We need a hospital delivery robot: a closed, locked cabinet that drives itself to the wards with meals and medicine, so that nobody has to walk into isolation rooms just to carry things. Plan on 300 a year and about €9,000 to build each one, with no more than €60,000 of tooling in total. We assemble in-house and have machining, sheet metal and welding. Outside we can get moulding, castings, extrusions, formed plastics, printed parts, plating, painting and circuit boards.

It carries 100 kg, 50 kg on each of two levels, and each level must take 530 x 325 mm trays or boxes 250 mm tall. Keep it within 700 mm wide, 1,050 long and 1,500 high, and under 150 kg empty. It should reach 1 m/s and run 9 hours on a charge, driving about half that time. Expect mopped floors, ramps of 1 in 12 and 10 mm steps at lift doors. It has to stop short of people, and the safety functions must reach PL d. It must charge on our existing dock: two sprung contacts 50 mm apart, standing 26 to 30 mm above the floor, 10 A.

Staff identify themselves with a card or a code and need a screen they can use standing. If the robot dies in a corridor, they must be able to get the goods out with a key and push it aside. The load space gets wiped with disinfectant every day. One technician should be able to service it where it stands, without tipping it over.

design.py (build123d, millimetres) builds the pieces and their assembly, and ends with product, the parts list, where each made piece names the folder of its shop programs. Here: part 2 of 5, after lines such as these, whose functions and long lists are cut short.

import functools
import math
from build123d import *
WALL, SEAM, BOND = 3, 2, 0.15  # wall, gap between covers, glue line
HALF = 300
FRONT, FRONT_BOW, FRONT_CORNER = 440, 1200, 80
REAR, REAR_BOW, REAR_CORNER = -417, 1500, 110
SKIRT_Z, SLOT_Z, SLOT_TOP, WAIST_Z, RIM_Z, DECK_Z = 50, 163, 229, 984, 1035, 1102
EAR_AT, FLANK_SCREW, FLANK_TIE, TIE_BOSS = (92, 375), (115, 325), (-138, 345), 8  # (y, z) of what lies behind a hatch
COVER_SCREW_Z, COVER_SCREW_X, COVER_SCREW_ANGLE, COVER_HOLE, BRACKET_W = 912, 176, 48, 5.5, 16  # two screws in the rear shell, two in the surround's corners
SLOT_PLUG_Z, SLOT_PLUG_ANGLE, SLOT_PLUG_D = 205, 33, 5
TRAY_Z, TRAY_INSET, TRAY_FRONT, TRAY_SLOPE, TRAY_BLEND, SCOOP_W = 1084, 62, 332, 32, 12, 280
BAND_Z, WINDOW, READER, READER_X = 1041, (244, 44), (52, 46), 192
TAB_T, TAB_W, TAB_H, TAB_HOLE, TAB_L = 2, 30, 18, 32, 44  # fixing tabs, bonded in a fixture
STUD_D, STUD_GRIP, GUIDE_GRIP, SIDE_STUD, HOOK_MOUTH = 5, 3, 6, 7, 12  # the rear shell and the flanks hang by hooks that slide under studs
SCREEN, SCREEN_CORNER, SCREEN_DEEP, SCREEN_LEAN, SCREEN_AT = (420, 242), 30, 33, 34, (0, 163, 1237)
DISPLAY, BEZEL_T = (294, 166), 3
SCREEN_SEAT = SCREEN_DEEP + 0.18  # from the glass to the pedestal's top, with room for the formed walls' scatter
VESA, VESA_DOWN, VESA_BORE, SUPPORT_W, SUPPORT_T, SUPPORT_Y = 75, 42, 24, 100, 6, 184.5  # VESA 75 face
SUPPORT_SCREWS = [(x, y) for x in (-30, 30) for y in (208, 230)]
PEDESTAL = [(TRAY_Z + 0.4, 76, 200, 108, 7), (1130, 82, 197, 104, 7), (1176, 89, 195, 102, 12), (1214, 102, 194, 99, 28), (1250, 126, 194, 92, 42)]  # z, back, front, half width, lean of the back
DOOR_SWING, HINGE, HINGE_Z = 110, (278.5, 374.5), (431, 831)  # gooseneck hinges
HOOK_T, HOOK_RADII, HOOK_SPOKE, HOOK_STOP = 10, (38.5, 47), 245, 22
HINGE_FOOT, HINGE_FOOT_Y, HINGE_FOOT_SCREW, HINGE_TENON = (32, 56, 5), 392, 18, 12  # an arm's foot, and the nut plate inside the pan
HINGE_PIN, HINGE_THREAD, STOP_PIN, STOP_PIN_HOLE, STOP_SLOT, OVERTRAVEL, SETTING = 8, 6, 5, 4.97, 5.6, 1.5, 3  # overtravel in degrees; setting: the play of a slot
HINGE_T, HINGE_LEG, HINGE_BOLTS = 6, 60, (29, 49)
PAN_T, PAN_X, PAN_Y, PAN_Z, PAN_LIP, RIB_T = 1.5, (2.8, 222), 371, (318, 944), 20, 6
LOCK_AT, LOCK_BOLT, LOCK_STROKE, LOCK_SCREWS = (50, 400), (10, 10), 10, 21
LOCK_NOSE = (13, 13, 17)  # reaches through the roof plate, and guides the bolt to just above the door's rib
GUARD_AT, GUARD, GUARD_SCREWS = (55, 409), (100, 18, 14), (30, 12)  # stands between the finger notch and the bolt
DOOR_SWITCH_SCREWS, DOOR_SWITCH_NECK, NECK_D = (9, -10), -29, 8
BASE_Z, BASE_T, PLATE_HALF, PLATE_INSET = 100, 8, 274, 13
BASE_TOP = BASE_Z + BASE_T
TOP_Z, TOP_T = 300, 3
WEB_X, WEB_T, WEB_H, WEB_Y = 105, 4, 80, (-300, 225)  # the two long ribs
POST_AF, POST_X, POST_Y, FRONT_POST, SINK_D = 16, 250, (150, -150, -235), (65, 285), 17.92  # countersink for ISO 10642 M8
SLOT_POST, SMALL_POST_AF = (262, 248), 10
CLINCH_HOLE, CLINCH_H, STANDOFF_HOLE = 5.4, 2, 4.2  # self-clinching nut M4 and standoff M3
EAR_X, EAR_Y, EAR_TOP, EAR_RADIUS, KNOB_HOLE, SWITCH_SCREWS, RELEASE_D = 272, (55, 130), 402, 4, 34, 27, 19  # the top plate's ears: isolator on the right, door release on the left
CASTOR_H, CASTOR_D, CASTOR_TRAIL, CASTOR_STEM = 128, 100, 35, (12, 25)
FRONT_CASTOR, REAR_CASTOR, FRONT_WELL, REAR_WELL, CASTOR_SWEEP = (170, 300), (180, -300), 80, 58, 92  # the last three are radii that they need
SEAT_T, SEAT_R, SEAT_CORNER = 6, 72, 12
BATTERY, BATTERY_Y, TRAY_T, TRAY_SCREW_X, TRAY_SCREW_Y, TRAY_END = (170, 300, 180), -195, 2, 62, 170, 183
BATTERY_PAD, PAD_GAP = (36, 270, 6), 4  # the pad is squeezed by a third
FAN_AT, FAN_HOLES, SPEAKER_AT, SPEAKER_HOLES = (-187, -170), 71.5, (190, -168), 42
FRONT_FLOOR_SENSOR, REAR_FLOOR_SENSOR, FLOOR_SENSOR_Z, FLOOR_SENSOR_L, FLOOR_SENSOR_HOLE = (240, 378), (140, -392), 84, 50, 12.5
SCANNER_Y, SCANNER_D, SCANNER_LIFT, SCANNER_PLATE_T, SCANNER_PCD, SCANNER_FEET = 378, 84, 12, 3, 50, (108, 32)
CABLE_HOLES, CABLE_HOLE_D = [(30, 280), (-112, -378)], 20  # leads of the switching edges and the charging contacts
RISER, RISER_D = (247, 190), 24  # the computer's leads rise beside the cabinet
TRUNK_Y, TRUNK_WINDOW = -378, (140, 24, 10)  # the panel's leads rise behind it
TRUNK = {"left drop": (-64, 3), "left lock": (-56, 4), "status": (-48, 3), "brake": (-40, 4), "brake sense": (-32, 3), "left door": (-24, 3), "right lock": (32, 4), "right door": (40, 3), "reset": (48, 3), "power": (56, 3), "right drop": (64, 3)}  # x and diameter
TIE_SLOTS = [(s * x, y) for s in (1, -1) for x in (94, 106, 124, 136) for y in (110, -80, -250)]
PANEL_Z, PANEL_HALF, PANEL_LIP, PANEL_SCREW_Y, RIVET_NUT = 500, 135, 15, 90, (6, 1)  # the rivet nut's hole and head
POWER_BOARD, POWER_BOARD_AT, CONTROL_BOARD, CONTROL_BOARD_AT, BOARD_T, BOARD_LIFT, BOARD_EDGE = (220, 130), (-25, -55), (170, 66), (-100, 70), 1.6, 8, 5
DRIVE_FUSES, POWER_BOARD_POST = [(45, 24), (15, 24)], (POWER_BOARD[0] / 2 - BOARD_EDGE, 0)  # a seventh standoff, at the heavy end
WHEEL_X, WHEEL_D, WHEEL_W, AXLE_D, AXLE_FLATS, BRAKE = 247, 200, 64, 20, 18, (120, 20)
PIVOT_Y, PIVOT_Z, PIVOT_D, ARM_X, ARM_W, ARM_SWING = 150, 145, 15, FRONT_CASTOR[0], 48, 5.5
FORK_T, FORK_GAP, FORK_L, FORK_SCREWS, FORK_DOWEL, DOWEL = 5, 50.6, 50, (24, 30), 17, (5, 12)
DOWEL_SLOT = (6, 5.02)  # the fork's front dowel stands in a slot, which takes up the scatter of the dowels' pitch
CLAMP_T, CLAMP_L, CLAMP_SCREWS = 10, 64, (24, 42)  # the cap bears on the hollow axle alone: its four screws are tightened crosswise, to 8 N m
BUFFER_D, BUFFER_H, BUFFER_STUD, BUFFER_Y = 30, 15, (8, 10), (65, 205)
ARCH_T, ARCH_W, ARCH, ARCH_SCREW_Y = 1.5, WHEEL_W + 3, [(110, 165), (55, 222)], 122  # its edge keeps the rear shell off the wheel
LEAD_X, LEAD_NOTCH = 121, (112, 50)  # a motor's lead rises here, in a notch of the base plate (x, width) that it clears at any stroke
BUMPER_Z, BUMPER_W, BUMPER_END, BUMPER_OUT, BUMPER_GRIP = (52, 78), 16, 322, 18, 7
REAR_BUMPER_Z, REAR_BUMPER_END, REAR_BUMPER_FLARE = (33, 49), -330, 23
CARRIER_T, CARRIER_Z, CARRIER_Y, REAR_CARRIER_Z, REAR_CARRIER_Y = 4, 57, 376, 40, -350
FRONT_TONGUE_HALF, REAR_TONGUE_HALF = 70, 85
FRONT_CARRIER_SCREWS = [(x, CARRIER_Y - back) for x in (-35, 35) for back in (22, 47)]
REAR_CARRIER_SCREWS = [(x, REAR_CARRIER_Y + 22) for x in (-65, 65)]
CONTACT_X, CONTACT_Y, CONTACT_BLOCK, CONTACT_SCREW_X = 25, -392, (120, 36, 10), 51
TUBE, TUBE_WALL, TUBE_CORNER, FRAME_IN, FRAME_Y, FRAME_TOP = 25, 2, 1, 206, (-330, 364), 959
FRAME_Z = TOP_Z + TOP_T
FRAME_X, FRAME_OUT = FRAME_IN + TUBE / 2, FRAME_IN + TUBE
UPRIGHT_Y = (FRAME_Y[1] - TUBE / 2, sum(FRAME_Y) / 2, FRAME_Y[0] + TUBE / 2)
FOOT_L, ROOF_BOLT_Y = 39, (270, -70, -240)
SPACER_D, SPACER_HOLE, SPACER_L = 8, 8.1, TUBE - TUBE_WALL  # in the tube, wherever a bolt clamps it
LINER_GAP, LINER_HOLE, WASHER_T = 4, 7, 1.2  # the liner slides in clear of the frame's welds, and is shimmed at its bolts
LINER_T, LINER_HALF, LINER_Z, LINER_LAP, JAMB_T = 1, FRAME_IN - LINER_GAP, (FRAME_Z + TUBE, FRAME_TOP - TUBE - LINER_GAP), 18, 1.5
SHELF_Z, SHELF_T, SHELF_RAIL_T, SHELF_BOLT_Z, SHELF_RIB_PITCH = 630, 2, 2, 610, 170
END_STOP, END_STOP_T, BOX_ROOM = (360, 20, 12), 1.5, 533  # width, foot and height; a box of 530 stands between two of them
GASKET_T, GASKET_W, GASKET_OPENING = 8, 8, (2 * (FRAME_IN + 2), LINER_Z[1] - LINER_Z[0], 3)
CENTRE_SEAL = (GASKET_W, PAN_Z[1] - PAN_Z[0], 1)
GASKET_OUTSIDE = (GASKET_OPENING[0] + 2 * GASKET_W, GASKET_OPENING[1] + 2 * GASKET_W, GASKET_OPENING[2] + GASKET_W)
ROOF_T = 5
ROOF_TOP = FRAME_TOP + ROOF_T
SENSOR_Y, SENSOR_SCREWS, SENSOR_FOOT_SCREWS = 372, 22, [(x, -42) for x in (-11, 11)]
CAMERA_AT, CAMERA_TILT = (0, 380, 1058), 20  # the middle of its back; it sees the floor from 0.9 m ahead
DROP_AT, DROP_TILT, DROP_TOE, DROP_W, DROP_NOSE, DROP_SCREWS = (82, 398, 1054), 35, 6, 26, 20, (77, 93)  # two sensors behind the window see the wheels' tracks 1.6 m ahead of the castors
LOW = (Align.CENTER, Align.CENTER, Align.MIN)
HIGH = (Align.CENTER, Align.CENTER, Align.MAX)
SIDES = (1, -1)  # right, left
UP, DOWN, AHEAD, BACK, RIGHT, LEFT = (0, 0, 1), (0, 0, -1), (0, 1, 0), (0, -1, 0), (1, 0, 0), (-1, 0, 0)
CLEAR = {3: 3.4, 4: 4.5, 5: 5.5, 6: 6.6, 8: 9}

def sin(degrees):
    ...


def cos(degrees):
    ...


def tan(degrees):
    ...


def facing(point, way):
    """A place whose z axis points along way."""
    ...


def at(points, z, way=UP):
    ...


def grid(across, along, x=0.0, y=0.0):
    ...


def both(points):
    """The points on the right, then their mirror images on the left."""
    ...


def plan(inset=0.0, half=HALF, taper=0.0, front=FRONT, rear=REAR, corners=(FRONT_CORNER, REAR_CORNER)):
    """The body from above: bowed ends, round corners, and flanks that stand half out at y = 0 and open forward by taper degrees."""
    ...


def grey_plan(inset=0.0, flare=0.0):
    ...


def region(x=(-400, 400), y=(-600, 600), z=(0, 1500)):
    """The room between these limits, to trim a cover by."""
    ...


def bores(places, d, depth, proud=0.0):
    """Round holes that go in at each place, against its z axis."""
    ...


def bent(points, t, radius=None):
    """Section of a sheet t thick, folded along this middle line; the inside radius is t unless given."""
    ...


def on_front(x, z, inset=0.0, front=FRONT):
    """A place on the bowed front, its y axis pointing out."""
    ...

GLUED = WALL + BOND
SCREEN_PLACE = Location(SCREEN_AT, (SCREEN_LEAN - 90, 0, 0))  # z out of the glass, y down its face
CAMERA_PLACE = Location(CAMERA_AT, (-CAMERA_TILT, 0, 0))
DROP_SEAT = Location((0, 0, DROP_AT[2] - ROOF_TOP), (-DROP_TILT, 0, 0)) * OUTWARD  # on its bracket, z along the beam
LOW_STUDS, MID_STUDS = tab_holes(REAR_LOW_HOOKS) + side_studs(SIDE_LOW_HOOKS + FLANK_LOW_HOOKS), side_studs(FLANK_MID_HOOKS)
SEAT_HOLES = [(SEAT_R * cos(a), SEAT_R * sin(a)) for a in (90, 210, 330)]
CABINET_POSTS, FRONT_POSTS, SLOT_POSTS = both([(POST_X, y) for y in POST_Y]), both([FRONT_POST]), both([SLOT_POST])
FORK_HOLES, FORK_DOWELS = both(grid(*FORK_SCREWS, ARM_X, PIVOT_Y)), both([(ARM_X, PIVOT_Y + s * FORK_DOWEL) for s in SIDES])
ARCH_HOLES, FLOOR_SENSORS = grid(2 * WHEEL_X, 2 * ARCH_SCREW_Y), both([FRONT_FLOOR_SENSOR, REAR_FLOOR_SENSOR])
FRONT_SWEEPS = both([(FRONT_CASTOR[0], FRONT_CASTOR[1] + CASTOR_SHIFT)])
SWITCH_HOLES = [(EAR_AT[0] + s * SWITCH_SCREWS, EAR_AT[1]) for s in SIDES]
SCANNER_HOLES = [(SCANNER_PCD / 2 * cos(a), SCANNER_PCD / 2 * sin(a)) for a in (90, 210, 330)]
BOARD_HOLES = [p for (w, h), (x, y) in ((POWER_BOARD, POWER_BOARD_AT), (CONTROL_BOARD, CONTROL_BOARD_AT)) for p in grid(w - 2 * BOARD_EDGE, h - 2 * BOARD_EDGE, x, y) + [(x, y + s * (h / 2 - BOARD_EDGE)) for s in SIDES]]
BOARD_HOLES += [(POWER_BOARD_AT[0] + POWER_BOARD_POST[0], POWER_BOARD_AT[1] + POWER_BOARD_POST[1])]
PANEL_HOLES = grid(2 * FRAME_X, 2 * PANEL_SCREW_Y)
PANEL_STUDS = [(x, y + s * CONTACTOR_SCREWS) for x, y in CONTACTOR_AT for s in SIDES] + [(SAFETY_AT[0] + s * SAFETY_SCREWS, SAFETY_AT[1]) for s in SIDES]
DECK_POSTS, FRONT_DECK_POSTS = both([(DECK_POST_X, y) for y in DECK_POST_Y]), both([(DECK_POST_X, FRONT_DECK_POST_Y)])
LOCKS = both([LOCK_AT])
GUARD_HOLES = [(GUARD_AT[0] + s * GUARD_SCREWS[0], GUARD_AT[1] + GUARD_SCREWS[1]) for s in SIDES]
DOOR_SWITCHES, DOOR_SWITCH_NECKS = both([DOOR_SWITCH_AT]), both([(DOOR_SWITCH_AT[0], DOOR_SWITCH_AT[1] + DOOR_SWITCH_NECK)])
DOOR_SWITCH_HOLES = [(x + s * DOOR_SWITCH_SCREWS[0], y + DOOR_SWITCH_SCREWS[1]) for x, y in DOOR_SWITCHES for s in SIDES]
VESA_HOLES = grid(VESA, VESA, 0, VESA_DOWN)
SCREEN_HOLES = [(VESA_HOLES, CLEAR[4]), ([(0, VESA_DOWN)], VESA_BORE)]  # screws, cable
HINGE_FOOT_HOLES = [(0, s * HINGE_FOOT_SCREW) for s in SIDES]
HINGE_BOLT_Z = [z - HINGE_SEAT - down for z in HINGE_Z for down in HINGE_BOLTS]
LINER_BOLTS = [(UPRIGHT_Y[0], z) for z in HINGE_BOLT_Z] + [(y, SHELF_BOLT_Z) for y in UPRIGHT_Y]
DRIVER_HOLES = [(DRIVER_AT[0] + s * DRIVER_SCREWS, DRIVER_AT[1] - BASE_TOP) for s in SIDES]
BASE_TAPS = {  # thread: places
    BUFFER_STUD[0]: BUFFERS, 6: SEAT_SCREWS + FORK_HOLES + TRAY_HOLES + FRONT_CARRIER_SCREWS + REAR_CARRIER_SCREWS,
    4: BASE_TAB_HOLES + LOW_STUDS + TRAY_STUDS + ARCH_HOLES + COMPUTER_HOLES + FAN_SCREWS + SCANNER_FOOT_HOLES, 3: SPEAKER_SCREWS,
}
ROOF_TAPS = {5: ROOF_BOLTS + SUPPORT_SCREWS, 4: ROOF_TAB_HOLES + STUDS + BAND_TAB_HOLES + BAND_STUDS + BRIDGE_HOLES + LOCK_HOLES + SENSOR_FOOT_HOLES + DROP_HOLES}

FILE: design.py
def make_bezel():
    with BuildPart() as bezel:
        with BuildSketch():
            RectangleRounded(*SCREEN, SCREEN_CORNER)
            RectangleRounded(DISPLAY[0] + 0.6, DISPLAY[1] + 0.6, 1.5, mode=Mode.SUBTRACT)
        extrude(amount=-BEZEL_T)
    return bezel.part


def make_screen_support():
    """Stands on the roof plate, and leans its head against the pedestal's top."""
    head = SCREEN_PLACE * Pos(0, 0, -SCREEN_SEAT - WALL)
    top = (head * Pos(0, VESA_DOWN - VESA / 2 - 9, -SUPPORT_T / 2)).position
    knee = top.Z - (SUPPORT_Y - top.Y) / tan(SCREEN_LEAN)
    with BuildPart() as support:
        with BuildSketch(Plane.YZ):
            add(bent([(SUPPORT_Y + 58, ROOF_TOP + SUPPORT_T / 2), (SUPPORT_Y, ROOF_TOP + SUPPORT_T / 2), (SUPPORT_Y, knee), (top.Y, top.Z)], SUPPORT_T))
        extrude(amount=SUPPORT_W / 2, both=True)
        add(bores([Pos(x, y, ROOF_TOP + SUPPORT_T) for x, y in SUPPORT_SCREWS], CLEAR[5], SUPPORT_T), mode=Mode.SUBTRACT)
        add(bores([head * Pos(x, y) for x, y in VESA_HOLES], 4, SUPPORT_T + 0.5, 1), mode=Mode.SUBTRACT)  # tapped M4
        add(bores([head * Pos(0, VESA_DOWN)], VESA_BORE, SUPPORT_T + 0.5, 1), mode=Mode.SUBTRACT)
    return support.part


@functools.cache
def pedestal_body(inset):
    with BuildPart(mode=Mode.PRIVATE) as body:
        for z, back, front, half, lean in PEDESTAL:
            back, front = back + inset / cos(lean), front - inset
            with BuildSketch(Plane.XY.offset(z)):
                with Locations((0, (back + front) / 2)):
                    RectangleRounded(2 * (half - inset), front - back, 26 - inset)
        loft()
        top = Plane(SCREEN_PLACE * Pos(0, 0, -SCREEN_SEAT - inset))
        split(bisect_by=top, keep=Keep.BOTTOM)
        fillet(body.faces().filter_by(top)[0].edges(), 7 - inset)
    return body.part


def make_pedestal():
    with BuildPart() as cover:
        add(pedestal_body(0))
        add(pedestal_body(WALL), mode=Mode.SUBTRACT)
        for points, d in SCREEN_HOLES:
            add(bores([SCREEN_PLACE * p for p in at(points, -SCREEN_SEAT)], d, WALL + 0.5, 1), mode=Mode.SUBTRACT)
    return cover.part


# ======================================================================== doors
def skin_y(x, inset):
    return on_front(x, 0, inset).position.Y


def pan_line(inset):
    """Section of the right door's pan, this far in from its outer face."""
    x0, x1, under = PAN_X[0] + inset, PAN_X[1] - inset, GLUED + inset
    return [(x0 + PAN_LIP, skin_y(x0 + PAN_LIP, under)), (x0, skin_y(x0, under)), (x0, PAN_Y + inset), (x1, PAN_Y + inset), (x1, skin_y(x1, under)), (x1 - PAN_LIP, skin_y(x1 - PAN_LIP, under))]


PAN_MID = sum(PAN_Z) / 2


def make_door_pan():
    with BuildPart() as pan:
        with BuildSketch():
            add(bent(pan_line(PAN_T / 2), PAN_T))
        extrude(amount=PAN_Z[1] - PAN_MID, both=True)
        screws = [facing((PAN_X[1], HINGE_FOOT_Y, z + up - PAN_MID), RIGHT) for z in HINGE_Z for _, up in HINGE_FOOT_HOLES]
        add(bores(screws, CLEAR[5], PAN_T), mode=Mode.SUBTRACT)
    return pan.part


def make_door_rib():
    """Closes the pan at top and bottom; the lock's bolt drops into its window."""
    line = pan_line(PAN_T + 0.1)
    with BuildPart() as rib:
        with BuildSketch() as outline:
            Polygon(*line[1:5], line[5], (120, skin_y(120, GLUED + PAN_T + 0.1)), line[0], align=None)
            fillet([v for v in outline.vertices() if not PAN_X[0] + 5 < v.X < PAN_X[1] - 5], 2)
            with Locations((LOCK_AT[0], LOCK_AT[1] + 1.3)):
                RectangleRounded(LOCK_BOLT[0] + 6, LOCK_BOLT[1] + 3, 1, mode=Mode.SUBTRACT)
            add(punch(GUARD_HOLES, 4), mode=Mode.SUBTRACT)  # tapped M4
        extrude(amount=RIB_T / 2, both=True)
    return rib.part


def make_bolt_guard():
    """Shuts the gap between the top rib and the roof plate; the door switch's plunger bears on it."""
    with BuildPart() as guard:
        with BuildSketch(Plane.YZ):
            add(bent([(GUARD[1], TAB_T / 2), (TAB_T / 2, TAB_T / 2), (TAB_T / 2, GUARD[2])], TAB_T))
        extrude(amount=GUARD[0] / 2, both=True)
        with Locations(*[(s * GUARD_SCREWS[0], GUARD_SCREWS[1], TAB_T) for s in SIDES]):
            Hole(CLEAR[4] / 2, TAB_T)
    return guard.part


HOOK_PIN = (HOOK_STOP * cos(HOOK_SPOKE), HOOK_STOP * sin(HOOK_SPOKE))


def make_hinge_arm():
    """Gooseneck about the hinge axis: its bay passes round the surround's edge as the door opens."""
    shoulder = PAN_X[1] + HINGE_FOOT[2] - HINGE[0]
    with BuildPart() as arm:
        with BuildSketch():
            Circle(HOOK_RADII[1])
            Polygon((0, 0), (-80, 50), (-80, -80), (80 * cos(HOOK_SPOKE), 80 * sin(HOOK_SPOKE)), align=None, mode=Mode.INTERSECT)
            with Locations((shoulder, HINGE_FOOT_Y - HINGE[1])):
                Rectangle(17, HINGE_FOOT[0] - 4, align=(Align.MIN, Align.CENTER))
                Rectangle(HINGE_FOOT[2] - 1, HINGE_TENON, align=(Align.MAX, Align.CENTER))  # locates the foot for welding
            Circle(HOOK_RADII[0], mode=Mode.SUBTRACT)
            reach = sum(HOOK_RADII) / 2
            SlotCenterPoint((reach / 2 * cos(HOOK_SPOKE), reach / 2 * sin(HOOK_SPOKE)), (0, 0), HOOK_RADII[1] - HOOK_RADII[0] + 0.5)
            Circle(7.5)
            Circle(HINGE_PIN / 2 + 1, mode=Mode.SUBTRACT)  # H7 for the bush
            with Locations(HOOK_PIN):
                Circle(STOP_PIN_HOLE / 2, mode=Mode.SUBTRACT)  # reamed under size for the stop pin
        extrude(amount=HOOK_T / 2, both=True)
    return arm.part


def make_hinge_foot():
    """Its slots set the door flush; with the door open, a key reaches both screws from outside the pan."""
    with BuildPart() as foot:
        with BuildSketch():
            RectangleRounded(*HINGE_FOOT[:2], 3)
            Rectangle(HINGE_TENON + 0.3, HOOK_T + 0.3, mode=Mode.SUBTRACT)
            with Locations(*HINGE_FOOT_HOLES):
                SlotCenterToCenter(SETTING, CLEAR[5], mode=Mode.SUBTRACT)
        extrude(amount=HINGE_FOOT[2])
    return foot.part


def make_hinge_nut_plate():
    """Bonded inside the pan, whose wall it clamps against the foot."""
    with BuildPart() as plate:
        with BuildSketch():
            RectangleRounded(*HINGE_FOOT[:2], 3)
            add(punch(HINGE_FOOT_HOLES, 5), mode=Mode.SUBTRACT)  # tapped M5
        extrude(amount=HINGE_FOOT[2])
    return plate.part


@functools.cache
def make_right_hinge_bracket():
    x0, y0, y1 = FRAME_OUT - HINGE[0], FRAME_Y[1] - TUBE - HINGE[1], FRAME_Y[1] - HINGE[1]
    with BuildPart() as bracket:
        with BuildSketch(Plane.XZ):
            add(bent([(x0 + HINGE_T / 2, -HINGE_LEG), (x0 + HINGE_T / 2, -HINGE_T / 2), (20, -HINGE_T / 2)], HINGE_T))
        extrude(amount=50, both=True)
        with BuildSketch() as outline:
            Polygon((x0, y0), (7, y0), (7, 2), (-14, 24), (-22, 24), (-30, 12), (-30, y1), (x0, y1), align=None)
            fillet([v for v in outline.vertices() if v.X > x0 + 1], 4)
        extrude(amount=-HINGE_LEG, mode=Mode.INTERSECT)
        with BuildSketch():
            Circle(HINGE_THREAD / 2)  # tapped for the shoulder screw
            play = math.degrees((STOP_SLOT - STOP_PIN) / 2 / HOOK_STOP)  # one end stops the open door; the other leaves the shut one to its gasket
            SlotArc(CenterArc((0, 0), HOOK_STOP, HOOK_SPOKE - DOOR_SWING + play, DOOR_SWING + OVERTRAVEL - 2 * play, mode=Mode.PRIVATE), STOP_SLOT)
        extrude(amount=-HINGE_T, mode=Mode.SUBTRACT)
        with BuildSketch(Plane.YZ.offset(x0)):  # slots set the door's height
            with Locations(*[((y0 + y1) / 2, -down) for down in HINGE_BOLTS]):
                SlotCenterToCenter(SETTING, CLEAR[5], rotation=90)
        extrude(amount=HINGE_T, mode=Mode.SUBTRACT)
    return bracket.part


def make_left_hinge_bracket():
    with BuildPart() as bracket:
        add(mirror(make_right_hinge_bracket(), Plane.YZ, mode=Mode.PRIVATE))
    return bracket.part


# ======================================================================== chassis
def punch(points, d):
    """Round holes for the sketch of a plate."""
    return [Face(Wire.make_circle(d / 2, Plane((x, y, 0)))) for x, y in points]


def make_base_plate():
    with BuildPart() as plate:
        with BuildSketch(Plane.XY.offset(BASE_Z)) as outline:
            add(plan(PLATE_INSET, PLATE_HALF + PLATE_INSET, rear=REAR - 10, corners=(FRONT_CORNER + 10, REAR_CORNER + 10)))
            with Locations((0, BATTERY_Y)):  # for lightness; the pack's tray covers it
                RectangleRounded(BATTERY[0] - 30, BATTERY[1] - 60, 10, mode=Mode.SUBTRACT)
            wheel, brake, clamp = WHEEL_X - WHEEL_W / 2, ARM_X + ARM_W / 2, ARM_X - ARM_W / 2
            for x, width in ((wheel - 11, WHEEL_D + 16), (brake - 5, BRAKE[0] + 14), (clamp - 16, CLAMP_L + 24), LEAD_NOTCH):  # each is open from x to the edge
                with Locations(*both([((x + HALF) / 2, 0)])):
                    RectangleRounded(HALF - x, width, 8, mode=Mode.SUBTRACT)
            wells = ((2 * FRONT_WELL, FRONT_SWEEPS), (2 * REAR_WELL, both([REAR_CASTOR])))
            for d, points in (*BASE_TAPS.items(), *wells, (CLEAR[8], CABINET_POSTS + FRONT_POSTS), (CLEAR[4], SLOT_POSTS), (DOWEL[0], FORK_DOWELS), (FLOOR_SENSOR_HOLE, FLOOR_SENSORS), (CABLE_HOLE_D, CABLE_HOLES)):
                add(punch(points, d), mode=Mode.SUBTRACT)
            with Locations(FAN_AT):  # air and sound pass through slots that no finger does
                for k, length in enumerate((72, 66, 36)):
                    with Locations(*{(0, s * (2 * BASE_T - 0.5) * k) for s in SIDES}):
                        SlotOverall(length, BASE_T, mode=Mode.SUBTRACT)
            with Locations(SPEAKER_AT):
                with GridLocations(0, 2 * BASE_T, 1, 2):
                    SlotOverall(30, BASE_T, mode=Mode.SUBTRACT)
        extrude(amount=BASE_T)
        with Locations(*[facing((x, y, BASE_Z), DOWN) for x, y in CABINET_POSTS + FRONT_POSTS]):
            Cone(CLEAR[8] / 2, SINK_D / 2, (SINK_D - CLEAR[8]) / 2, align=HIGH, mode=Mode.SUBTRACT)
    return plate.part


def make_chassis_rib():
    with BuildPart() as rib:
        with BuildSketch() as outline:
            Polygon((WEB_Y[0], 0), (WEB_Y[1], 0), (WEB_Y[1], 25), (WEB_Y[1] - 70, WEB_H), (WEB_Y[0] + 55, WEB_H), (WEB_Y[0], 25), align=None)
            fillet(outline.vertices().filter_by_position(Axis.Y, 1, WEB_H), 10)
            add(punch(DRIVER_HOLES, 4), mode=Mode.SUBTRACT)  # tapped M4
        extrude(amount=WEB_T / 2, both=True)
    return rib.part


def post_thread(size):
    return 2.5 * size + 3


def hexagon_post(flats, length, thread):
    with BuildPart(mode=Mode.PRIVATE) as post:
        with BuildSketch():
            RegularPolygon(flats / 2, 6, major_radius=False)
        extrude(amount=length)
        add(bores([Pos(0, 0, length), facing((0, 0, 0), DOWN)], thread, post_thread(thread)), mode=Mode.SUBTRACT)  # tapped at both ends
    return post.part


def make_chassis_post():
    return hexagon_post(POST_AF, TOP_Z - BASE_TOP, 8)


def make_slot_post():
    return hexagon_post(SMALL_POST_AF, SLOT_TOP - BASE_TOP, 4)


def make_deck_post():
    return hexagon_post(SMALL_POST_AF, TRAY_Z - 2 * WALL - ROOF_TOP, 4)


def make_front_deck_post():
    return hexagon_post(SMALL_POST_AF, TRAY_Z - WALL - ROOF_TOP, 4)


def on_ear(side, points, x=EAR_X):
    """Places at (y, z) that face outboard."""
    return [facing((side * x, y, z), (side, 0, 0)) for y, z in points]


EAR_NUTS = [p for s in SIDES for p in on_ear(s, [FLANK_SCREW])]


def make_top_plate():
    ear, floor, root = EAR_X - TOP_T / 2, TOP_Z + TOP_T / 2, EAR_X - TOP_T - EAR_RADIUS
    with BuildPart() as plate:
        with BuildSketch(Plane.XY.offset(TOP_Z)):
            with Locations((0, sum(FRAME_Y) / 2 - 1)):
                RectangleRounded(2 * PLATE_HALF, FRAME_Y[1] - FRAME_Y[0], 30)
            with Locations(*both([(root + 6, sum(EAR_Y) / 2)])):  # relief for the ears' bends
                RectangleRounded(20, EAR_Y[1] - EAR_Y[0] + 16, 3, mode=Mode.SUBTRACT)
            add(punch(CABINET_POSTS + FRONT_POSTS, CLEAR[8]), mode=Mode.SUBTRACT)
            add(punch(SLOT_POSTS, 14), mode=Mode.SUBTRACT)  # a driver reaches the slot roof's screws
            add(punch(MID_STUDS, CLINCH_HOLE) + punch(both([RISER]), RISER_D), mode=Mode.SUBTRACT)
            with Locations(*TIE_SLOTS):  # the harness hangs here on cable ties, which aren't drawn
                SlotOverall(8, 3.5, rotation=90, mode=Mode.SUBTRACT)
        extrude(amount=TOP_T)
        with BuildSketch(Plane.XZ.offset(-EAR_Y[1])):
            add(bent([(-ear, EAR_TOP), (-ear, floor), (ear, floor), (ear, EAR_TOP)], TOP_T, EAR_RADIUS))
        extrude(amount=EAR_Y[1] - EAR_Y[0])
        for places, d in ((on_ear(1, [EAR_AT]), KNOB_HOLE), (on_ear(1, SWITCH_HOLES), CLEAR[5]), (on_ear(-1, [EAR_AT]), RELEASE_D + 0.3), (EAR_NUTS, CLINCH_HOLE)):
            add(bores(places, d, TOP_T), mode=Mode.SUBTRACT)
    return plate.part


def make_castor_seat():
    with BuildPart() as seat:
        with BuildSketch():
            Polygon(*SEAT_HOLES, align=None)
            offset(amount=SEAT_CORNER)
            add(punch(SEAT_HOLES, CLEAR[6]) + punch([(0, 0)], CASTOR_STEM[0] + 0.5), mode=Mode.SUBTRACT)
        extrude(amount=SEAT_T)
    return seat.part


def make_wheel_arch():
    foot = BASE_TOP + ARCH_T / 2
    line = [(ARCH_SCREW_Y + 8, foot), (ARCH[0][0], foot), *ARCH]
    with BuildPart() as arch:
        with BuildSketch(Plane.YZ):
            add(bent(line + [(-y, z) for y, z in line[::-1]], ARCH_T))
        extrude(amount=ARCH_W / 2, both=True)
        add(bores([Pos(0, s * ARCH_SCREW_Y, BASE_TOP + ARCH_T) for s in SIDES], CLEAR[4], ARCH_T), mode=Mode.SUBTRACT)
    return arch.part


def make_battery_tray():
    """A sled on the base plate: its front slides under two studs, two screws hold its rear, and it is drawn out backward with the pack."""
    t, side, r = TRAY_T, BATTERY[0] / 2 + 1 + TRAY_T / 2, STUD_D / 2 + 0.4
    with BuildPart() as tray:
        with BuildSketch(Plane.XZ):  # lips along both sides
            add(bent([(-side, 25), (-side, t / 2), (side, t / 2), (side, 25)], t))
        extrude(amount=BATTERY[1] / 2 - 10, both=True)
        with BuildSketch():
            RectangleRounded(2 * side - 14, 2 * TRAY_END, 5)
            with Locations(*both([(TRAY_SCREW_X, TRAY_SCREW_Y)])):
                Circle(r, mode=Mode.SUBTRACT)
                Polygon((-r, 0), (r, 0), (r, 3), (8, 14), (-8, 14), (-r, 3), align=None, mode=Mode.SUBTRACT)
            add(punch(both([(TRAY_SCREW_X, -TRAY_SCREW_Y)]), CLEAR[6]), mode=Mode.SUBTRACT)
            add(punch([(0, s * TRAY_SCREW_Y) for s in SIDES], 5), mode=Mode.SUBTRACT)  # the strap's clinch studs
        extrude(amount=t)
    return tray.part


def make_battery_strap():
    t, wall = TRAY_T, BATTERY[1] / 2 + 1 + TRAY_T / 2
    top = BATTERY[2] + PAD_GAP + t / 2
    with BuildPart() as strap:
        with BuildSketch(Plane.YZ):
            add(bent([(-TRAY_SCREW_Y - 10, t / 2), (-wall, t / 2), (-wall, top), (wall, top), (wall, t / 2), (TRAY_SCREW_Y + 10, t / 2)], t))
        extrude(amount=20, both=True)
        add(bores([Pos(0, s * TRAY_SCREW_Y, t) for s in SIDES], CLEAR[5], t), mode=Mode.SUBTRACT)
    return strap.part


def make_board_tray():
    """The electrical panel."""
    t, edge = TRAY_T, PANEL_HALF - TRAY_T / 2
    with BuildPart() as tray:
        with BuildSketch(Plane.YZ):
            add(bent([(-edge, PANEL_LIP), (-edge, t / 2), (edge, t / 2), (edge, PANEL_LIP)], t))
        extrude(amount=FRAME_OUT, both=True)
        for points, d in ((PANEL_HOLES, COVER_HOLE), (BOARD_HOLES, STANDOFF_HOLE), (PANEL_STUDS, 4)):
            add(bores(at(points, t), d, t), mode=Mode.SUBTRACT)
    return tray.part


def bare_board(size):
    with BuildPart(mode=Mode.PRIVATE) as board:
        with BuildSketch():
            Rectangle(*size)
            with GridLocations(size[0] / 2 - BOARD_EDGE, size[1] - 2 * BOARD_EDGE, 3, 2):
                Circle(3.2 / 2, mode=Mode.SUBTRACT)
        extrude(amount=BOARD_T)
    return board.part


def make_power_board():
    with BuildPart() as board:
        add(bare_board(POWER_BOARD))
        with Locations(POWER_BOARD_POST):
            Hole(3.2 / 2)
        with Locations(*DRIVE_FUSES):
            Hole(2.4 / 2)  # for the holders' pegs
    return board.part


def make_control_board():
    return bare_board(CONTROL_BOARD)


def make_scanner_plate():
    with BuildPart() as plate:
        with BuildSketch():
            RectangleRounded(SCANNER_FEET[0] + 18, SCANNER_PCD + 18, 12)
            add(punch(grid(*SCANNER_FEET) + SCANNER_HOLES, CLEAR[4]), mode=Mode.SUBTRACT)
        extrude(amount=-SCANNER_PLATE_T)
    return plate.part


# ======================================================================== drive units
AXLE_AT = (-PIVOT_Y, WHEEL_D / 2 - PIVOT_Z)  # (y, z) from the pivot
ARM_LUG = AXLE_AT[1] - AXLE_FLATS / 2 + 0.5
ARM_TOP, ARM_FILLET, ARM_BORE, ARM_CHAMFER, AXLE_SLOT, CLAMP_TAP = 16, 8.5, 17, 0.4, AXLE_D + 0.1, 24
ARM_PAD = (FRONT_CASTOR[1] - PIVOT_Y, CASTOR_H - PIVOT_Z)  # the castor's seat


def arm_outline():
    """From the side, about the pivot. The two slopes underneath land flat on the rubber buffers."""
    def under(y):
        return y, (BASE_TOP + BUFFER_H - PIVOT_Z) / cos(ARM_SWING) + abs(y) * tan(ARM_SWING)
    neck, nose = BUFFER_Y[1] - PIVOT_Y + 20, ARM_PAD[0] + 16
    front, rear = AXLE_AT[0] + CLAMP_L / 2, AXLE_AT[0] - CLAMP_L / 2
    with BuildSketch(mode=Mode.PRIVATE) as outline:
        Polygon((rear, ARM_TOP), (rear, ARM_LUG), (front, ARM_LUG), under(front), under(0), under(neck), (neck + 40, ARM_PAD[1]), (nose, ARM_PAD[1]), (nose, ARM_TOP), align=None)
        inside = [v for v in outline.vertices() if any(abs(v.X - y) < 0.1 for y in (front, neck)) and v.Y > ARM_LUG + 1]
        fillet(inside + outline.vertices().group_by(Axis.Y)[-1], ARM_FILLET)
    return outline.sketch

def make_suspension_arm():
    with BuildPart() as arm:
        with BuildSketch(Plane.YZ):
            add(arm_outline())
            Circle(ARM_BORE / 2, mode=Mode.SUBTRACT)  # H7 for the bushes
            with Locations((AXLE_AT[0], AXLE_AT[1] + AXLE_FLATS / 2)):  # the axle's flat bears on this floor
                Rectangle(AXLE_SLOT, 30, align=(Align.CENTER, Align.MAX), mode=Mode.SUBTRACT)
        extrude(amount=ARM_W / 2, both=True)
        chamfer([e for e in arm.edges().filter_by(GeomType.CIRCLE) if abs(e.arc_center.Y) < 1], ARM_CHAMFER)
        add(bores([facing((0, *ARM_PAD), DOWN)], CASTOR_STEM[0], ARM_TOP - ARM_PAD[1]), mode=Mode.SUBTRACT)  # tapped M12 for the castor
        add(bores([facing((x, y, ARM_LUG), DOWN) for x, y in grid(*CLAMP_SCREWS, 0, AXLE_AT[0])], 8, CLAMP_TAP), mode=Mode.SUBTRACT)  # tapped M8
    return arm.part


def make_axle_clamp():
    with BuildPart() as clamp:
        with BuildSketch():
            RectangleRounded(ARM_W, CLAMP_L, 5)
            add(punch(grid(*CLAMP_SCREWS), CLEAR[8]), mode=Mode.SUBTRACT)
        extrude(amount=-CLAMP_T)
    return clamp.part


def make_pivot_fork():
    ear, rise = (FORK_GAP + FORK_T) / 2, PIVOT_Z - BASE_TOP
    with BuildPart() as fork:
        with BuildSketch(Plane.XZ):
            add(bent([(-ear, rise + 17), (-ear, FORK_T / 2), (ear, FORK_T / 2), (ear, rise + 17)], FORK_T, 1.5 * FORK_T))
        extrude(amount=FORK_L / 2, both=True)
        fillet(fork.edges().filter_by(Axis.X).group_by(Axis.Z)[-1], 12)
        add(bores([facing((ear + FORK_T, 0, rise), RIGHT)], PIVOT_D, 2 * (ear + FORK_T)), mode=Mode.SUBTRACT)  # 15 H7, reamed in line
        add(bores([Pos(x, y, FORK_T) for x, y in grid(*FORK_SCREWS)], CLEAR[6], FORK_T), mode=Mode.SUBTRACT)
        add(bores([Pos(0, -FORK_DOWEL, FORK_T)], DOWEL[0], FORK_T), mode=Mode.SUBTRACT)  # H7: the rear dowel places the fork
        with BuildSketch():  # the front dowel sets the wheel's direction
            with Locations((0, FORK_DOWEL)):
                SlotOverall(*DOWEL_SLOT, rotation=90)
        extrude(amount=FORK_T, mode=Mode.SUBTRACT)
    return fork.part


PIN_D, PIN_HEAD, PIN_GRIP, PIN_GROOVE, PIN_END = PIVOT_D - 0.04, (20, 3), FORK_GAP + 2 * FORK_T + 0.5, (12, 1.35), 4  # groove for DIN 6799 12
PIN_L, END_CHAMFER = PIN_GRIP + PIN_GROOVE[1] + PIN_END, 1


def make_pivot_pin():
    with BuildPart() as pin:
        Cylinder(PIN_D / 2, PIN_L, align=LOW)
        chamfer(pin.edges().sort_by(Axis.Z)[-1], END_CHAMFER)
        Cylinder(PIN_HEAD[0] / 2, PIN_HEAD[1], align=HIGH)
        with BuildSketch(Plane.XY.offset(PIN_GRIP)):
            Circle(PIN_D)
            Circle(PIN_GROOVE[0] / 2, mode=Mode.SUBTRACT)
        extrude(amount=PIN_GROOVE[1], mode=Mode.SUBTRACT)
    return pin.part


def sleeve(outside, bore, length):
    with BuildPart(mode=Mode.PRIVATE) as tube:
        Cylinder(outside / 2, length, align=LOW)
        Hole(bore / 2)
    return tube.part


# ======================================================================== bumpers
def rubber_strip(outline, outer, z, y, slot_z):
    """A D-shaped profile whose slot grips the edge of its carrier."""
    with BuildPart(mode=Mode.PRIVATE) as strip:
        extrude(Pos(0, 0, z[0]) * outline(outer), z[1] - z[0])
        fillet(strip.edges().group_by(Axis.Z)[0] + strip.edges().group_by(Axis.Z)[-1], 7)
        extrude(Pos(0, 0, z[0]) * outline(outer + BUMPER_W), z[1] - z[0], mode=Mode.SUBTRACT)
        extrude(Pos(0, 0, slot_z) * outline(outer + BUMPER_W - BUMPER_GRIP), CARRIER_T, mode=Mode.SUBTRACT)
        add(region(y=y), mode=Mode.INTERSECT)
    return strip.part


def rear_bumper_plan(inset):
    return grey_plan(inset, REAR_BUMPER_FLARE)


def make_front_strip():
    return rubber_strip(plan, -BUMPER_OUT, BUMPER_Z, (BUMPER_END, 600), CARRIER_Z)


def make_rear_strip():
    return rubber_strip(rear_bumper_plan, -BUMPER_W, REAR_BUMPER_Z, (-600, REAR_BUMPER_END), REAR_CARRIER_Z)


def make_front_carrier():
    """Carries the front strip, and hangs from the base plate by its tongue."""
    t, low = CARRIER_T, CARRIER_Z + CARRIER_T / 2
    with BuildPart() as carrier:
        with BuildSketch(Plane.XY.offset(CARRIER_Z)):
            add(plan(BUMPER_W - BUMPER_OUT - BUMPER_GRIP + 0.5))
            with Locations((0, BUMPER_END + 2)):
                Rectangle(800, 300, align=(Align.CENTER, Align.MIN), mode=Mode.INTERSECT)
            with Locations((0, CARRIER_Y + 14)):  # clear of the castors and of the floor sensors' beams
                RectangleRounded(544, 200, 40, align=(Align.CENTER, Align.MAX), mode=Mode.SUBTRACT)
            add(punch(FRONT_SWEEPS, 2 * CASTOR_SWEEP), mode=Mode.SUBTRACT)
        extrude(amount=t)
        with BuildSketch(Plane.YZ):
            add(bent([(CARRIER_Y + 20, low), (CARRIER_Y, low), (CARRIER_Y, BASE_Z - t / 2), (CARRIER_Y - 57, BASE_Z - t / 2)], t, 1.5 * t))
        extrude(amount=FRONT_TONGUE_HALF, both=True)
        add(bores(at(FRONT_CARRIER_SCREWS, BASE_Z), CLEAR[6], t), mode=Mode.SUBTRACT)
    return carrier.part


def make_rear_carrier():
    t, low = CARRIER_T, REAR_CARRIER_Z + CARRIER_T / 2
    with BuildPart() as carrier:
        with BuildSketch(Plane.XY.offset(REAR_CARRIER_Z)):
            add(rear_bumper_plan(0.5 - BUMPER_GRIP))
            with Locations((0, REAR_BUMPER_END - 2)):
                Rectangle(800, 300, align=(Align.CENTER, Align.MAX), mode=Mode.INTERSECT)
            with Locations((0, REAR_CARRIER_Y - 12)):
                Rectangle(2 * REAR_CASTOR[0], 200, align=(Align.CENTER, Align.MIN), mode=Mode.SUBTRACT)
            add(punch(both([REAR_CASTOR]), 2 * CASTOR_SWEEP), mode=Mode.SUBTRACT)
            with Locations(*both([(REAR_FLOOR_SENSOR[0], REAR_FLOOR_SENSOR[1] + 10)])):  # clear of the floor sensors' beams
                SlotCenterToCenter(20, 20, rotation=90, mode=Mode.SUBTRACT)
            with Locations((0, CONTACT_Y)):  # window for the charging contacts
                SlotCenterToCenter(2 * CONTACT_X, 30, mode=Mode.SUBTRACT)
            add(punch(both([(CONTACT_SCREW_X, CONTACT_Y)]), CLEAR[4]), mode=Mode.SUBTRACT)
        extrude(amount=t)
        with BuildSketch(Plane.YZ):
            add(bent([(REAR_CARRIER_Y - 20, low), (REAR_CARRIER_Y, low), (REAR_CARRIER_Y, BASE_Z - t / 2), (REAR_CARRIER_Y + 32, BASE_Z - t / 2)], t))
        extrude(amount=REAR_TONGUE_HALF, both=True)
        add(bores(at(REAR_CARRIER_SCREWS, BASE_Z), CLEAR[6], t), mode=Mode.SUBTRACT)
    return carrier.part


def make_contact_block():
    with BuildPart() as block:
        with BuildSketch():
            RectangleRounded(*CONTACT_BLOCK[:2], 5)
            add(punch(both([(CONTACT_X, 0)]), CLEAR[6]) + punch(both([(CONTACT_SCREW_X, 0)]), CLEAR[4]), mode=Mode.SUBTRACT)
        extrude(amount=CONTACT_BLOCK[2])
    return block.part


CONTACT_Z, CONTACT_STUD, CONTACT_BEVEL, STUD_CHAMFER = 25, 22, 5, 0.6  # the dock's springs stand 26 to 30 high, and pass under the rear strip
CONTACT_HEAD = (22, REAR_CARRIER_Z + CARRIER_T - CONTACT_Z)
THIN_NUT = (6, 10, 3.2)  # ISO 4035 M6: it holds the contact in its block, and the lead's ring terminal lies between it and the lock nut


def make_charging_contact():
    with BuildPart() as contact:
        Cylinder(CONTACT_HEAD[0] / 2, CONTACT_HEAD[1], align=HIGH)
        chamfer(contact.edges().sort_by(Axis.Z)[0], CONTACT_BEVEL)  # rides up on the dock's spring
        Cylinder(3, CONTACT_STUD, align=LOW)  # M6
        chamfer(contact.edges().sort_by(Axis.Z)[-1], STUD_CHAMFER)
    return contact.part


# ======================================================================== cabinet
def square_tube(length, holes=()):
    """Along z from 0, with M5 cross holes along x; each takes a spacer through the +x wall."""
    with BuildPart(mode=Mode.PRIVATE) as tube:
        with BuildSketch():
            RectangleRounded(TUBE, TUBE, TUBE_CORNER)
            Rectangle(TUBE - 2 * TUBE_WALL, TUBE - 2 * TUBE_WALL, mode=Mode.SUBTRACT)
        extrude(amount=length)
        for z in holes:
            for d, depth in ((CLEAR[5], TUBE), (SPACER_HOLE, TUBE_WALL)):
                add(bores([facing((TUBE / 2, 0, z), RIGHT)], d, depth), mode=Mode.SUBTRACT)
    return tube.part


UPRIGHT_L, RAIL_L = FRAME_TOP - FRAME_Z - 2 * TUBE, FRAME_Y[1] - FRAME_Y[0]
ROOF_RAIL_HOLES, FOOT_HOLE = [y - FRAME_Y[0] for y in ROOF_BOLT_Y], POST_X - FRAME_OUT
UPRIGHT_HOLES = [SHELF_BOLT_Z - FRAME_Z - TUBE]
DOOR_UPRIGHT_HOLES = UPRIGHT_HOLES + [z - FRAME_Z - TUBE for z in HINGE_BOLT_Z]


def make_floor_rail():
    return square_tube(RAIL_L)


def make_roof_rail():
    return square_tube(RAIL_L, ROOF_RAIL_HOLES)


def make_cross_rail():
    return square_tube(2 * FRAME_IN)


def make_upright():
    return square_tube(UPRIGHT_L, UPRIGHT_HOLES)


RIVET_NUT_HOLES = [facing((0, TUBE / 2, PANEL_Z + s * PANEL_SCREW_Y - FRAME_Z - TUBE), AHEAD) for s in SIDES]


def make_rear_upright():
    with BuildPart() as upright:
        add(square_tube(UPRIGHT_L, UPRIGHT_HOLES))
        add(bores(RIVET_NUT_HOLES, RIVET_NUT[0], TUBE), mode=Mode.SUBTRACT)  # through both walls, to serve right and left
    return upright.part


def make_door_upright():
    return square_tube(UPRIGHT_L, DOOR_UPRIGHT_HOLES)


def make_frame_foot():
    with BuildPart() as foot:
        with BuildSketch():
            RectangleRounded(TUBE, TUBE, TUBE_CORNER)
        extrude(amount=FOOT_L)
        add(bores([facing((TUBE / 2, 0, FOOT_HOLE), RIGHT)], CLEAR[8], TUBE), mode=Mode.SUBTRACT)
    return foot.part


def liner_half(side):
    """One wall with the floor (side = 1) or the roof (side = -1), and a lap for the other half."""
    t = LINER_T
    near, far = (LINER_Z[0] + t / 2, LINER_Z[1] - t - 2) if side > 0 else (LINER_Z[1] - t / 2, LINER_Z[0] + t + 2)
    wall, lap = side * (LINER_HALF - t / 2), -side * (LINER_HALF - 1.5 * t)
    with BuildPart(mode=Mode.PRIVATE) as half:
        with BuildSketch(Plane.XZ.offset(-FRAME_Y[1])):
            add(bent([(wall, far), (wall, near), (lap, near), (lap, near + side * LINER_LAP)], t))
        extrude(amount=RAIL_L - t)
        add(bores([facing((side * LINER_HALF, y, z), (side, 0, 0)) for y, z in LINER_BOLTS], LINER_HOLE, t), mode=Mode.SUBTRACT)
    return half.part


def make_liner_floor():
    return liner_half(1)


def make_liner_roof():
    return liner_half(-1)


def make_liner_back():
    with BuildPart() as back:
        with BuildSketch():
            RectangleRounded(2 * LINER_HALF, LINER_Z[1] - LINER_Z[0], 2)
        extrude(amount=LINER_T)
    return back.part


def make_jamb():
    with BuildPart() as jamb:
        with BuildSketch():
            with Locations((0, SLOT_TOP + WALL + 4)):
                RectangleRounded(2 * FRAME_OUT - 4, FRAME_TOP - SLOT_TOP - WALL - 6, 5, align=(Align.CENTER, Align.MIN))
            with Locations((0, sum(LINER_Z) / 2)):
                RectangleRounded(2 * (LINER_HALF - LINER_T), LINER_Z[1] - LINER_Z[0] - 2 * LINER_T, 3, mode=Mode.SUBTRACT)
        extrude(amount=-JAMB_T)
    return jamb.part


def make_door_gasket():
    with BuildPart() as gasket:
        with BuildSketch():
            RectangleRounded(*GASKET_OUTSIDE)
            RectangleRounded(*GASKET_OPENING, mode=Mode.SUBTRACT)
        extrude(amount=GASKET_T)
    return gasket.part


def make_centre_seal():
    """On the right door's pan; the left one presses it."""
    with BuildPart() as seal:
        with BuildSketch():
            RectangleRounded(*CENTRE_SEAL)
        extrude(amount=GASKET_T)
    return seal.part


SHELF_HALF, SHELF_RAIL_HALF = LINER_HALF - LINER_T - 1.5, RAIL_L / 2 - 6


def make_shelf_rail():
    t, bolt = SHELF_RAIL_T, SHELF_BOLT_Z - SHELF_Z
    with BuildPart() as rail:
        with BuildSketch(Plane.XZ):
            add(bent([(-t / 2, bolt - 10), (-t / 2, -t / 2), (-20, -t / 2)], t))
        extrude(amount=SHELF_RAIL_HALF, both=True)
        add(bores([facing((0, y - UPRIGHT_Y[1], bolt), RIGHT) for y in UPRIGHT_Y], CLEAR[6], t), mode=Mode.SUBTRACT)
    return rail.part


def make_shelf():
    """Its flanges hang over both ends of the rails: it comes out only when lifted by their depth."""
    t, end = SHELF_T, SHELF_RAIL_HALF + 1.5 * SHELF_T
    with BuildPart() as shelf:
        with BuildSketch(Plane.YZ):
            add(bent([(-end, -20), (-end, t / 2), (end, t / 2), (end, -20)], t))
        extrude(amount=SHELF_HALF, both=True)
    return shelf.part


def make_shelf_rib():
    t = SHELF_T
    with BuildPart() as rib:
        with BuildSketch(Plane.YZ):
            add(bent([(20, -t / 2), (0, -t / 2), (0, -24)], t))
        extrude(amount=LINER_HALF - 28, both=True)
    return rib.part


def make_end_stop():
    """Keeps a box in the middle of its level. The box is lifted over it, so its upper edge is rounded."""
    t, (width, deep, high) = END_STOP_T, END_STOP
    with BuildPart() as stop:
        with BuildSketch(Plane.YZ):
            add(bent([(deep, t / 2), (t / 2, t / 2), (t / 2, high)], t))
        extrude(amount=width / 2, both=True)
        fillet(stop.edges().filter_by(Axis.X).group_by(Axis.Z)[-1], 0.5)
    return stop.part


def make_roof_plate():
    with BuildPart() as plate:
        with BuildSketch(Plane.XY.offset(FRAME_TOP)):
            add(plan(PLATE_INSET, PLATE_HALF + PLATE_INSET, corners=(FRONT_CORNER + 10, REAR_CORNER + 10)))
            for y, size in ((-150, (330, 280, 15)), (95, (330, 110, 15)), (TRUNK_Y, TRUNK_WINDOW)):  # two windows for lightness, one for the trunk
                with Locations((0, y)):
                    RectangleRounded(*size, mode=Mode.SUBTRACT)
            with Locations(*LOCKS):
                RectangleRounded(LOCK_NOSE[0] + 2, LOCK_NOSE[1] + 2 + SETTING, 2.5, mode=Mode.SUBTRACT)
            for d, points in (*ROOF_TAPS.items(), (CLEAR[4], DECK_POSTS + FRONT_DECK_POSTS), (CLEAR[3], DOOR_SWITCH_HOLES), (NECK_D + 0.5, DOOR_SWITCH_NECKS), (RISER_D, both([RISER]))):
                add(punch(points, d), mode=Mode.SUBTRACT)
        extrude(amount=ROOF_T)
    return plate.part


def make_sensor_bracket():
    t, rise = TAB_T, BAND_Z - ROOF_TOP
    with BuildPart() as bracket:
        with BuildSketch(Plane.YZ):
            add(bent([(-52, t / 2), (-t / 2, t / 2), (-t / 2, rise + 10)], t))
        extrude(amount=20, both=True)
        add(bores([Pos(x, y, t) for x, y in SENSOR_FOOT_SCREWS], CLEAR[4], t), mode=Mode.SUBTRACT)
        add(bores([facing((s * SENSOR_SCREWS / 2, 0, rise), AHEAD) for s in SIDES], CLEAR[3], t), mode=Mode.SUBTRACT)
    return bracket.part


def make_camera_bracket():
    t, back = TAB_T, Pos(0, -SENSOR_Y, -ROOF_TOP) * CAMERA_PLACE
    top = (back * Pos(0, -t / 2, 10)).position
    with BuildPart() as bracket:
        with BuildSketch(Plane.YZ):
            add(bent([(-52, t / 2), (top.Y - (top.Z - t / 2) * tan(CAMERA_TILT), t / 2), (top.Y, top.Z)], t))
        extrude(amount=20, both=True)
        add(bores([Pos(x, y, t) for x, y in SENSOR_FOOT_SCREWS], CLEAR[4], t), mode=Mode.SUBTRACT)
        add(bores([back * facing((s * SENSOR_SCREWS / 2, 0, 0), AHEAD) for s in SIDES], CLEAR[3], t + 0.5, 0.5), mode=Mode.SUBTRACT)
    return bracket.part


def make_drop_bracket():
    t, back = TAB_T, DROP_SEAT * Pos(0, 0, -TAB_T / 2)
    top = (back * Pos(0, -DROP_W / 2)).position
    with BuildPart() as bracket:
        with BuildSketch(Plane.YZ):
            add(bent([(-DROP_SCREWS[1] - 8, t / 2), (top.Y - (top.Z - t / 2) * tan(DROP_TILT), t / 2), (top.Y, top.Z)], t))
        extrude(amount=DROP_W / 2, both=True)
        add(bores([Pos(0, -reach, t) for reach in DROP_SCREWS], CLEAR[4], t), mode=Mode.SUBTRACT)
        add(bores([DROP_SEAT], FLOOR_SENSOR_HOLE, t + 0.5, 0.5), mode=Mode.SUBTRACT)
    return bracket.part


# ======================================================================== bought: standard parts
def hexagon(flats, height, z=0.0):
    return Solid.extrude(Face(Wire.make_polygon([(flats / 2 / cos(30) * cos(a), flats / 2 / cos(30) * sin(a), z) for a in range(0, 360, 60)])), (0, 0, height))


@functools.cache
def cap_screw(d, length):
    """ISO 4762"""
    head, key = {3: (5.5, 2.5), 4: (7, 3), 5: (8.5, 4), 6: (10, 5), 8: (13, 6)}[d]
    with BuildPart() as screw:
        Cylinder(head / 2, d, align=LOW)
        Cylinder(d / 2, length, align=HIGH)
        add(hexagon(key, d, 0.45 * d), mode=Mode.SUBTRACT)
    return screw.part


@functools.cache
def button_screw(d, length):
    """ISO 7380"""
    head, high, key = {4: (7.6, 2.2, 2.5), 5: (9.5, 2.75, 3)}[d]
    with BuildPart() as screw:
        Cone(head / 2, 0.3 * head, high, align=LOW)
        Cylinder(d / 2, length, align=HIGH)
        add(hexagon(key, high, 0.4 * high), mode=Mode.SUBTRACT)
    return screw.part


def make_sunk_screw():
    """ISO 10642 M8 x 20"""
    with BuildPart() as screw:
        Cone(4, SINK_D / 2, SINK_D / 2 - 4, align=HIGH)
        Cylinder(4, 20, align=HIGH)
        add(hexagon(5, -3.5), mode=Mode.SUBTRACT)
    return screw.part


@functools.cache
def nut(d, flats, height):
    with BuildPart() as piece:
        add(hexagon(flats, height))
        Hole(d / 2)
    return piece.part


@functools.cache
def lock_nut(d):
    """ISO 10511"""
    flats, body, height = {4: (7, 3.2, 5), 5: (8, 4.7, 6.2), 6: (10, 5.2, 7), 12: (18, 10.8, 14.4)}[d]
    with BuildPart() as piece:
        add(hexagon(flats, body))
        Cylinder(0.46 * flats, height, align=LOW)
        Hole(d / 2)
    return piece.part


@functools.cache
def e_clip(groove, outside, t):
    """DIN 6799"""
    with BuildPart() as clip:
        with BuildSketch():
            Circle(outside / 2)
            Circle(groove / 2, mode=Mode.SUBTRACT)
            Rectangle(outside, 0.85 * groove, align=(Align.MIN, Align.CENTER), mode=Mode.SUBTRACT)
        extrude(amount=t)
    return clip.part


@functools.cache
def flanged_bush(bore, length, flange):
    with BuildPart() as bush:
        Cylinder(flange / 2, 1, align=LOW)
        Cylinder(bore / 2 + 1.02, length, align=LOW)  # tight in H7
        Hole(bore / 2 + 0.02)
    return bush.part


def grommet(hole, wall):
    """Its head bears on z = 0, and its bead catches behind the wall."""
    with BuildPart(mode=Mode.PRIVATE) as ring:
        Cylinder(hole / 2 + 2, 1.5, align=LOW)
        Cylinder(hole / 2 + 0.2, wall, align=HIGH)
        with Locations((0, 0, -wall)):
            Cone(hole / 2 - 0.5, hole / 2 + 0.8, 3, align=HIGH)
        Hole(hole / 2 - 2.5)
    return ring.part


def make_trunk_grommet():
    """Grips each lead that passes the roof plate."""
    with BuildPart() as block:
        for grow, z, height in ((2, 0, 2), (0.2, -ROOF_T, ROOF_T), (0.8, -ROOF_T - 2, 2)):  # head, neck and bead
            with BuildSketch(Plane.XY.offset(z)):
                with Locations((0, TRUNK_Y)):
                    RectangleRounded(TRUNK_WINDOW[0] + 2 * grow, TRUNK_WINDOW[1] + 2 * grow, TRUNK_WINDOW[2] + grow)
            extrude(amount=height)
        for x, d in TRUNK.values():
            with Locations((x, TRUNK_Y)):
                Hole(d / 2 + 0.1)
    return block.part


def make_clinch_nut():
    with BuildPart() as piece:
        Cylinder(7.9 / 2, CLINCH_H, align=LOW)
        Cylinder(CLINCH_HOLE / 2, 0.9, align=HIGH)
        Hole(2)
    return piece.part


def make_rivet_nut():
    """Drawn before it is set"""
    with BuildPart() as piece:
        Cylinder(9 / 2, RIVET_NUT[1], align=LOW)
        Cylinder(RIVET_NUT[0] / 2, 10, align=HIGH)
        Hole(2)
        with Locations((0, 0, RIVET_NUT[1])):
            Hole(4.7 / 2, 6.5)  # the neck that folds
    return piece.part


def make_bonded_nut():
    """Its boss is flush with the cover's outer face."""
    with BuildPart() as piece:
        Cylinder(TIE_BOSS / 2, 7, align=HIGH)
        with Locations((0, 0, -GLUED)):
            Cylinder(12, 1.5, align=HIGH)
        Hole(2)
    return piece.part


def make_shim():
    with BuildPart() as shim:
        with BuildSketch():
            RectangleRounded(18, 18, 2)
            SlotCenterPoint((10, 0), (0, 0), CLEAR[5], mode=Mode.SUBTRACT)
        extrude(amount=LINER_GAP)
    return shim.part


def plain_pin(d, length):
    with BuildPart(mode=Mode.PRIVATE) as pin:
        Cylinder(d / 2, length, align=LOW)
        chamfer(pin.edges().sort_by(Axis.Z)[-1], min(d, length) / 10)
    return pin.part


def make_slot_plug():
    with BuildPart() as cap:
        Cone(4, 2.5, 1.2, align=LOW)
        Cylinder(SLOT_PLUG_D / 2 + 0.2, WALL + 0.2, align=HIGH)
        with Locations((0, 0, -WALL - 0.2)):  # its bead catches behind the wall
            Cone(SLOT_PLUG_D / 2 - 0.5, SLOT_PLUG_D / 2 + 0.6, 2, align=HIGH)
    return cap.part


@functools.cache
def stud_standoff(height):
    """M4, male and female"""
    with BuildPart() as standoff:
        add(hexagon(7, height))
        Cylinder(2, 6, align=HIGH)
        with Locations((0, 0, height)):
            Hole(2, 8)
    return standoff.part


def shoulder_screw(d, length, size, thread_length, head, key):
    """Its head bears on z = 0."""
    with BuildPart(mode=Mode.PRIVATE) as screw:
        Cylinder(head[0] / 2, head[1], align=LOW)
        Cylinder(d / 2 - 0.015, length, align=HIGH)
        Cylinder(size / 2, length + thread_length, align=HIGH)
        add(hexagon(key, head[1], 0.45 * head[1]), mode=Mode.SUBTRACT)
    return screw.part


def make_stop_pin():
    with BuildPart() as pin:
        Cylinder(STOP_PIN / 2, 16, align=LOW)
        chamfer(pin.edges().filter_by(GeomType.CIRCLE), 0.4)
    return pin.part


def make_buffer():
    with BuildPart() as buffer:
        Cone(BUFFER_D / 2, BUFFER_D / 2 - 1.5, BUFFER_H, align=LOW)
        Cylinder(BUFFER_STUD[0] / 2, BUFFER_STUD[1], align=HIGH)
    return buffer.part


# ======================================================================== bought: castors and hub motors
CASTOR_RACE, CASTOR_HUB, CASTOR_T, CASTOR_TYRE = (50, 9), 40, 3, 32
CASTOR_AXLE = Location((0, -CASTOR_TRAIL, CASTOR_D / 2 - CASTOR_H), (0, 90, 0))


def make_castor_plate():
    with BuildPart() as plate:
        Cylinder(CASTOR_STEM[0] / 2, CASTOR_STEM[1], align=LOW)
        add(hexagon(32, -CASTOR_T))
        with Locations((0, 0, -CASTOR_T)):
            Cone(23, 18, 4.4, align=HIGH)  # upper ball race
            Cylinder(5, CASTOR_RACE[1] + CASTOR_T + 0.1, align=HIGH)  # king pin
        with Locations((0, 0, -2 * CASTOR_T - CASTOR_RACE[1] - 0.1)):
            Cone(5, 7.5, 2.4, align=HIGH)
    return plate.part


def make_castor_fork():
    crown, leg = -CASTOR_T - CASTOR_RACE[1], (CASTOR_HUB + CASTOR_T) / 2
    with BuildPart() as fork:
        with BuildSketch(Plane.XZ):
            add(bent([(-leg, -CASTOR_H), (-leg, crown - CASTOR_T / 2), (leg, crown - CASTOR_T / 2), (leg, -CASTOR_H)], CASTOR_T))
        extrude(amount=CASTOR_D, both=True)
        with BuildSketch(Plane.YZ):
            Polygon((25, crown), (-25, crown), (-CASTOR_TRAIL - 11, CASTOR_D / 2 - CASTOR_H), (-CASTOR_TRAIL - 6, CASTOR_D / 2 - CASTOR_H - 10), (-CASTOR_TRAIL + 7, CASTOR_D / 2 - CASTOR_H - 10), (25, crown - 9), align=None)
        extrude(amount=CASTOR_D, both=True, mode=Mode.INTERSECT)
        with Locations((0, 0, crown)):
            Cone(CASTOR_RACE[0] / 2, 23, 4.5, align=LOW)  # lower ball race
            Cylinder(5.05, 20, mode=Mode.SUBTRACT)
        with Locations(CASTOR_AXLE):
            Cylinder(4, CASTOR_HUB + 2 * CASTOR_T)
        add([CASTOR_AXLE * hexagon(13, s * 5, s * (leg + CASTOR_T / 2)) for s in SIDES])
    return fork.part


def make_castor_wheel():
    with BuildPart() as wheel:
        with Locations(CASTOR_AXLE):
            Cylinder(CASTOR_D / 2, CASTOR_TYRE)
        fillet(wheel.edges().filter_by(GeomType.CIRCLE), 4)
        with Locations(CASTOR_AXLE * Pos(0, 0, CASTOR_TYRE / 2), CASTOR_AXLE * Pos(0, 0, -CASTOR_TYRE / 2)):
            Cylinder(0.33 * CASTOR_D, 12, mode=Mode.SUBTRACT)
        with Locations(CASTOR_AXLE):
            Cylinder(9, CASTOR_HUB - 0.4)
            Cylinder(4.05, CASTOR_HUB, mode=Mode.SUBTRACT)
    return wheel.part


# The hub motor's z axis points outboard along its axle. Its magnets are N42SH, and its stator is stacked from insulated sheet M400-50A.
RIM_D, RIM_BORE, MAGNET_BORE, STATOR_D, STACK, POLES, SLOTS = 182, 168, 160, 158, 44, 20, 18
BEARING_D, BEARING_Z = 42, (16.5, 28.5)  # 6004
AXLE_END, AXLE_SHOULDER = ARM_X - ARM_W / 2 - WHEEL_X, ARM_X + ARM_W / 2 - WHEEL_X


def stator_teeth():
    with BuildSketch(mode=Mode.PRIVATE) as teeth:
        Circle(56)
        with PolarLocations(66, SLOTS):
            Rectangle(30, 11)
        Circle(STATOR_D / 2, mode=Mode.INTERSECT)
    return teeth.sketch
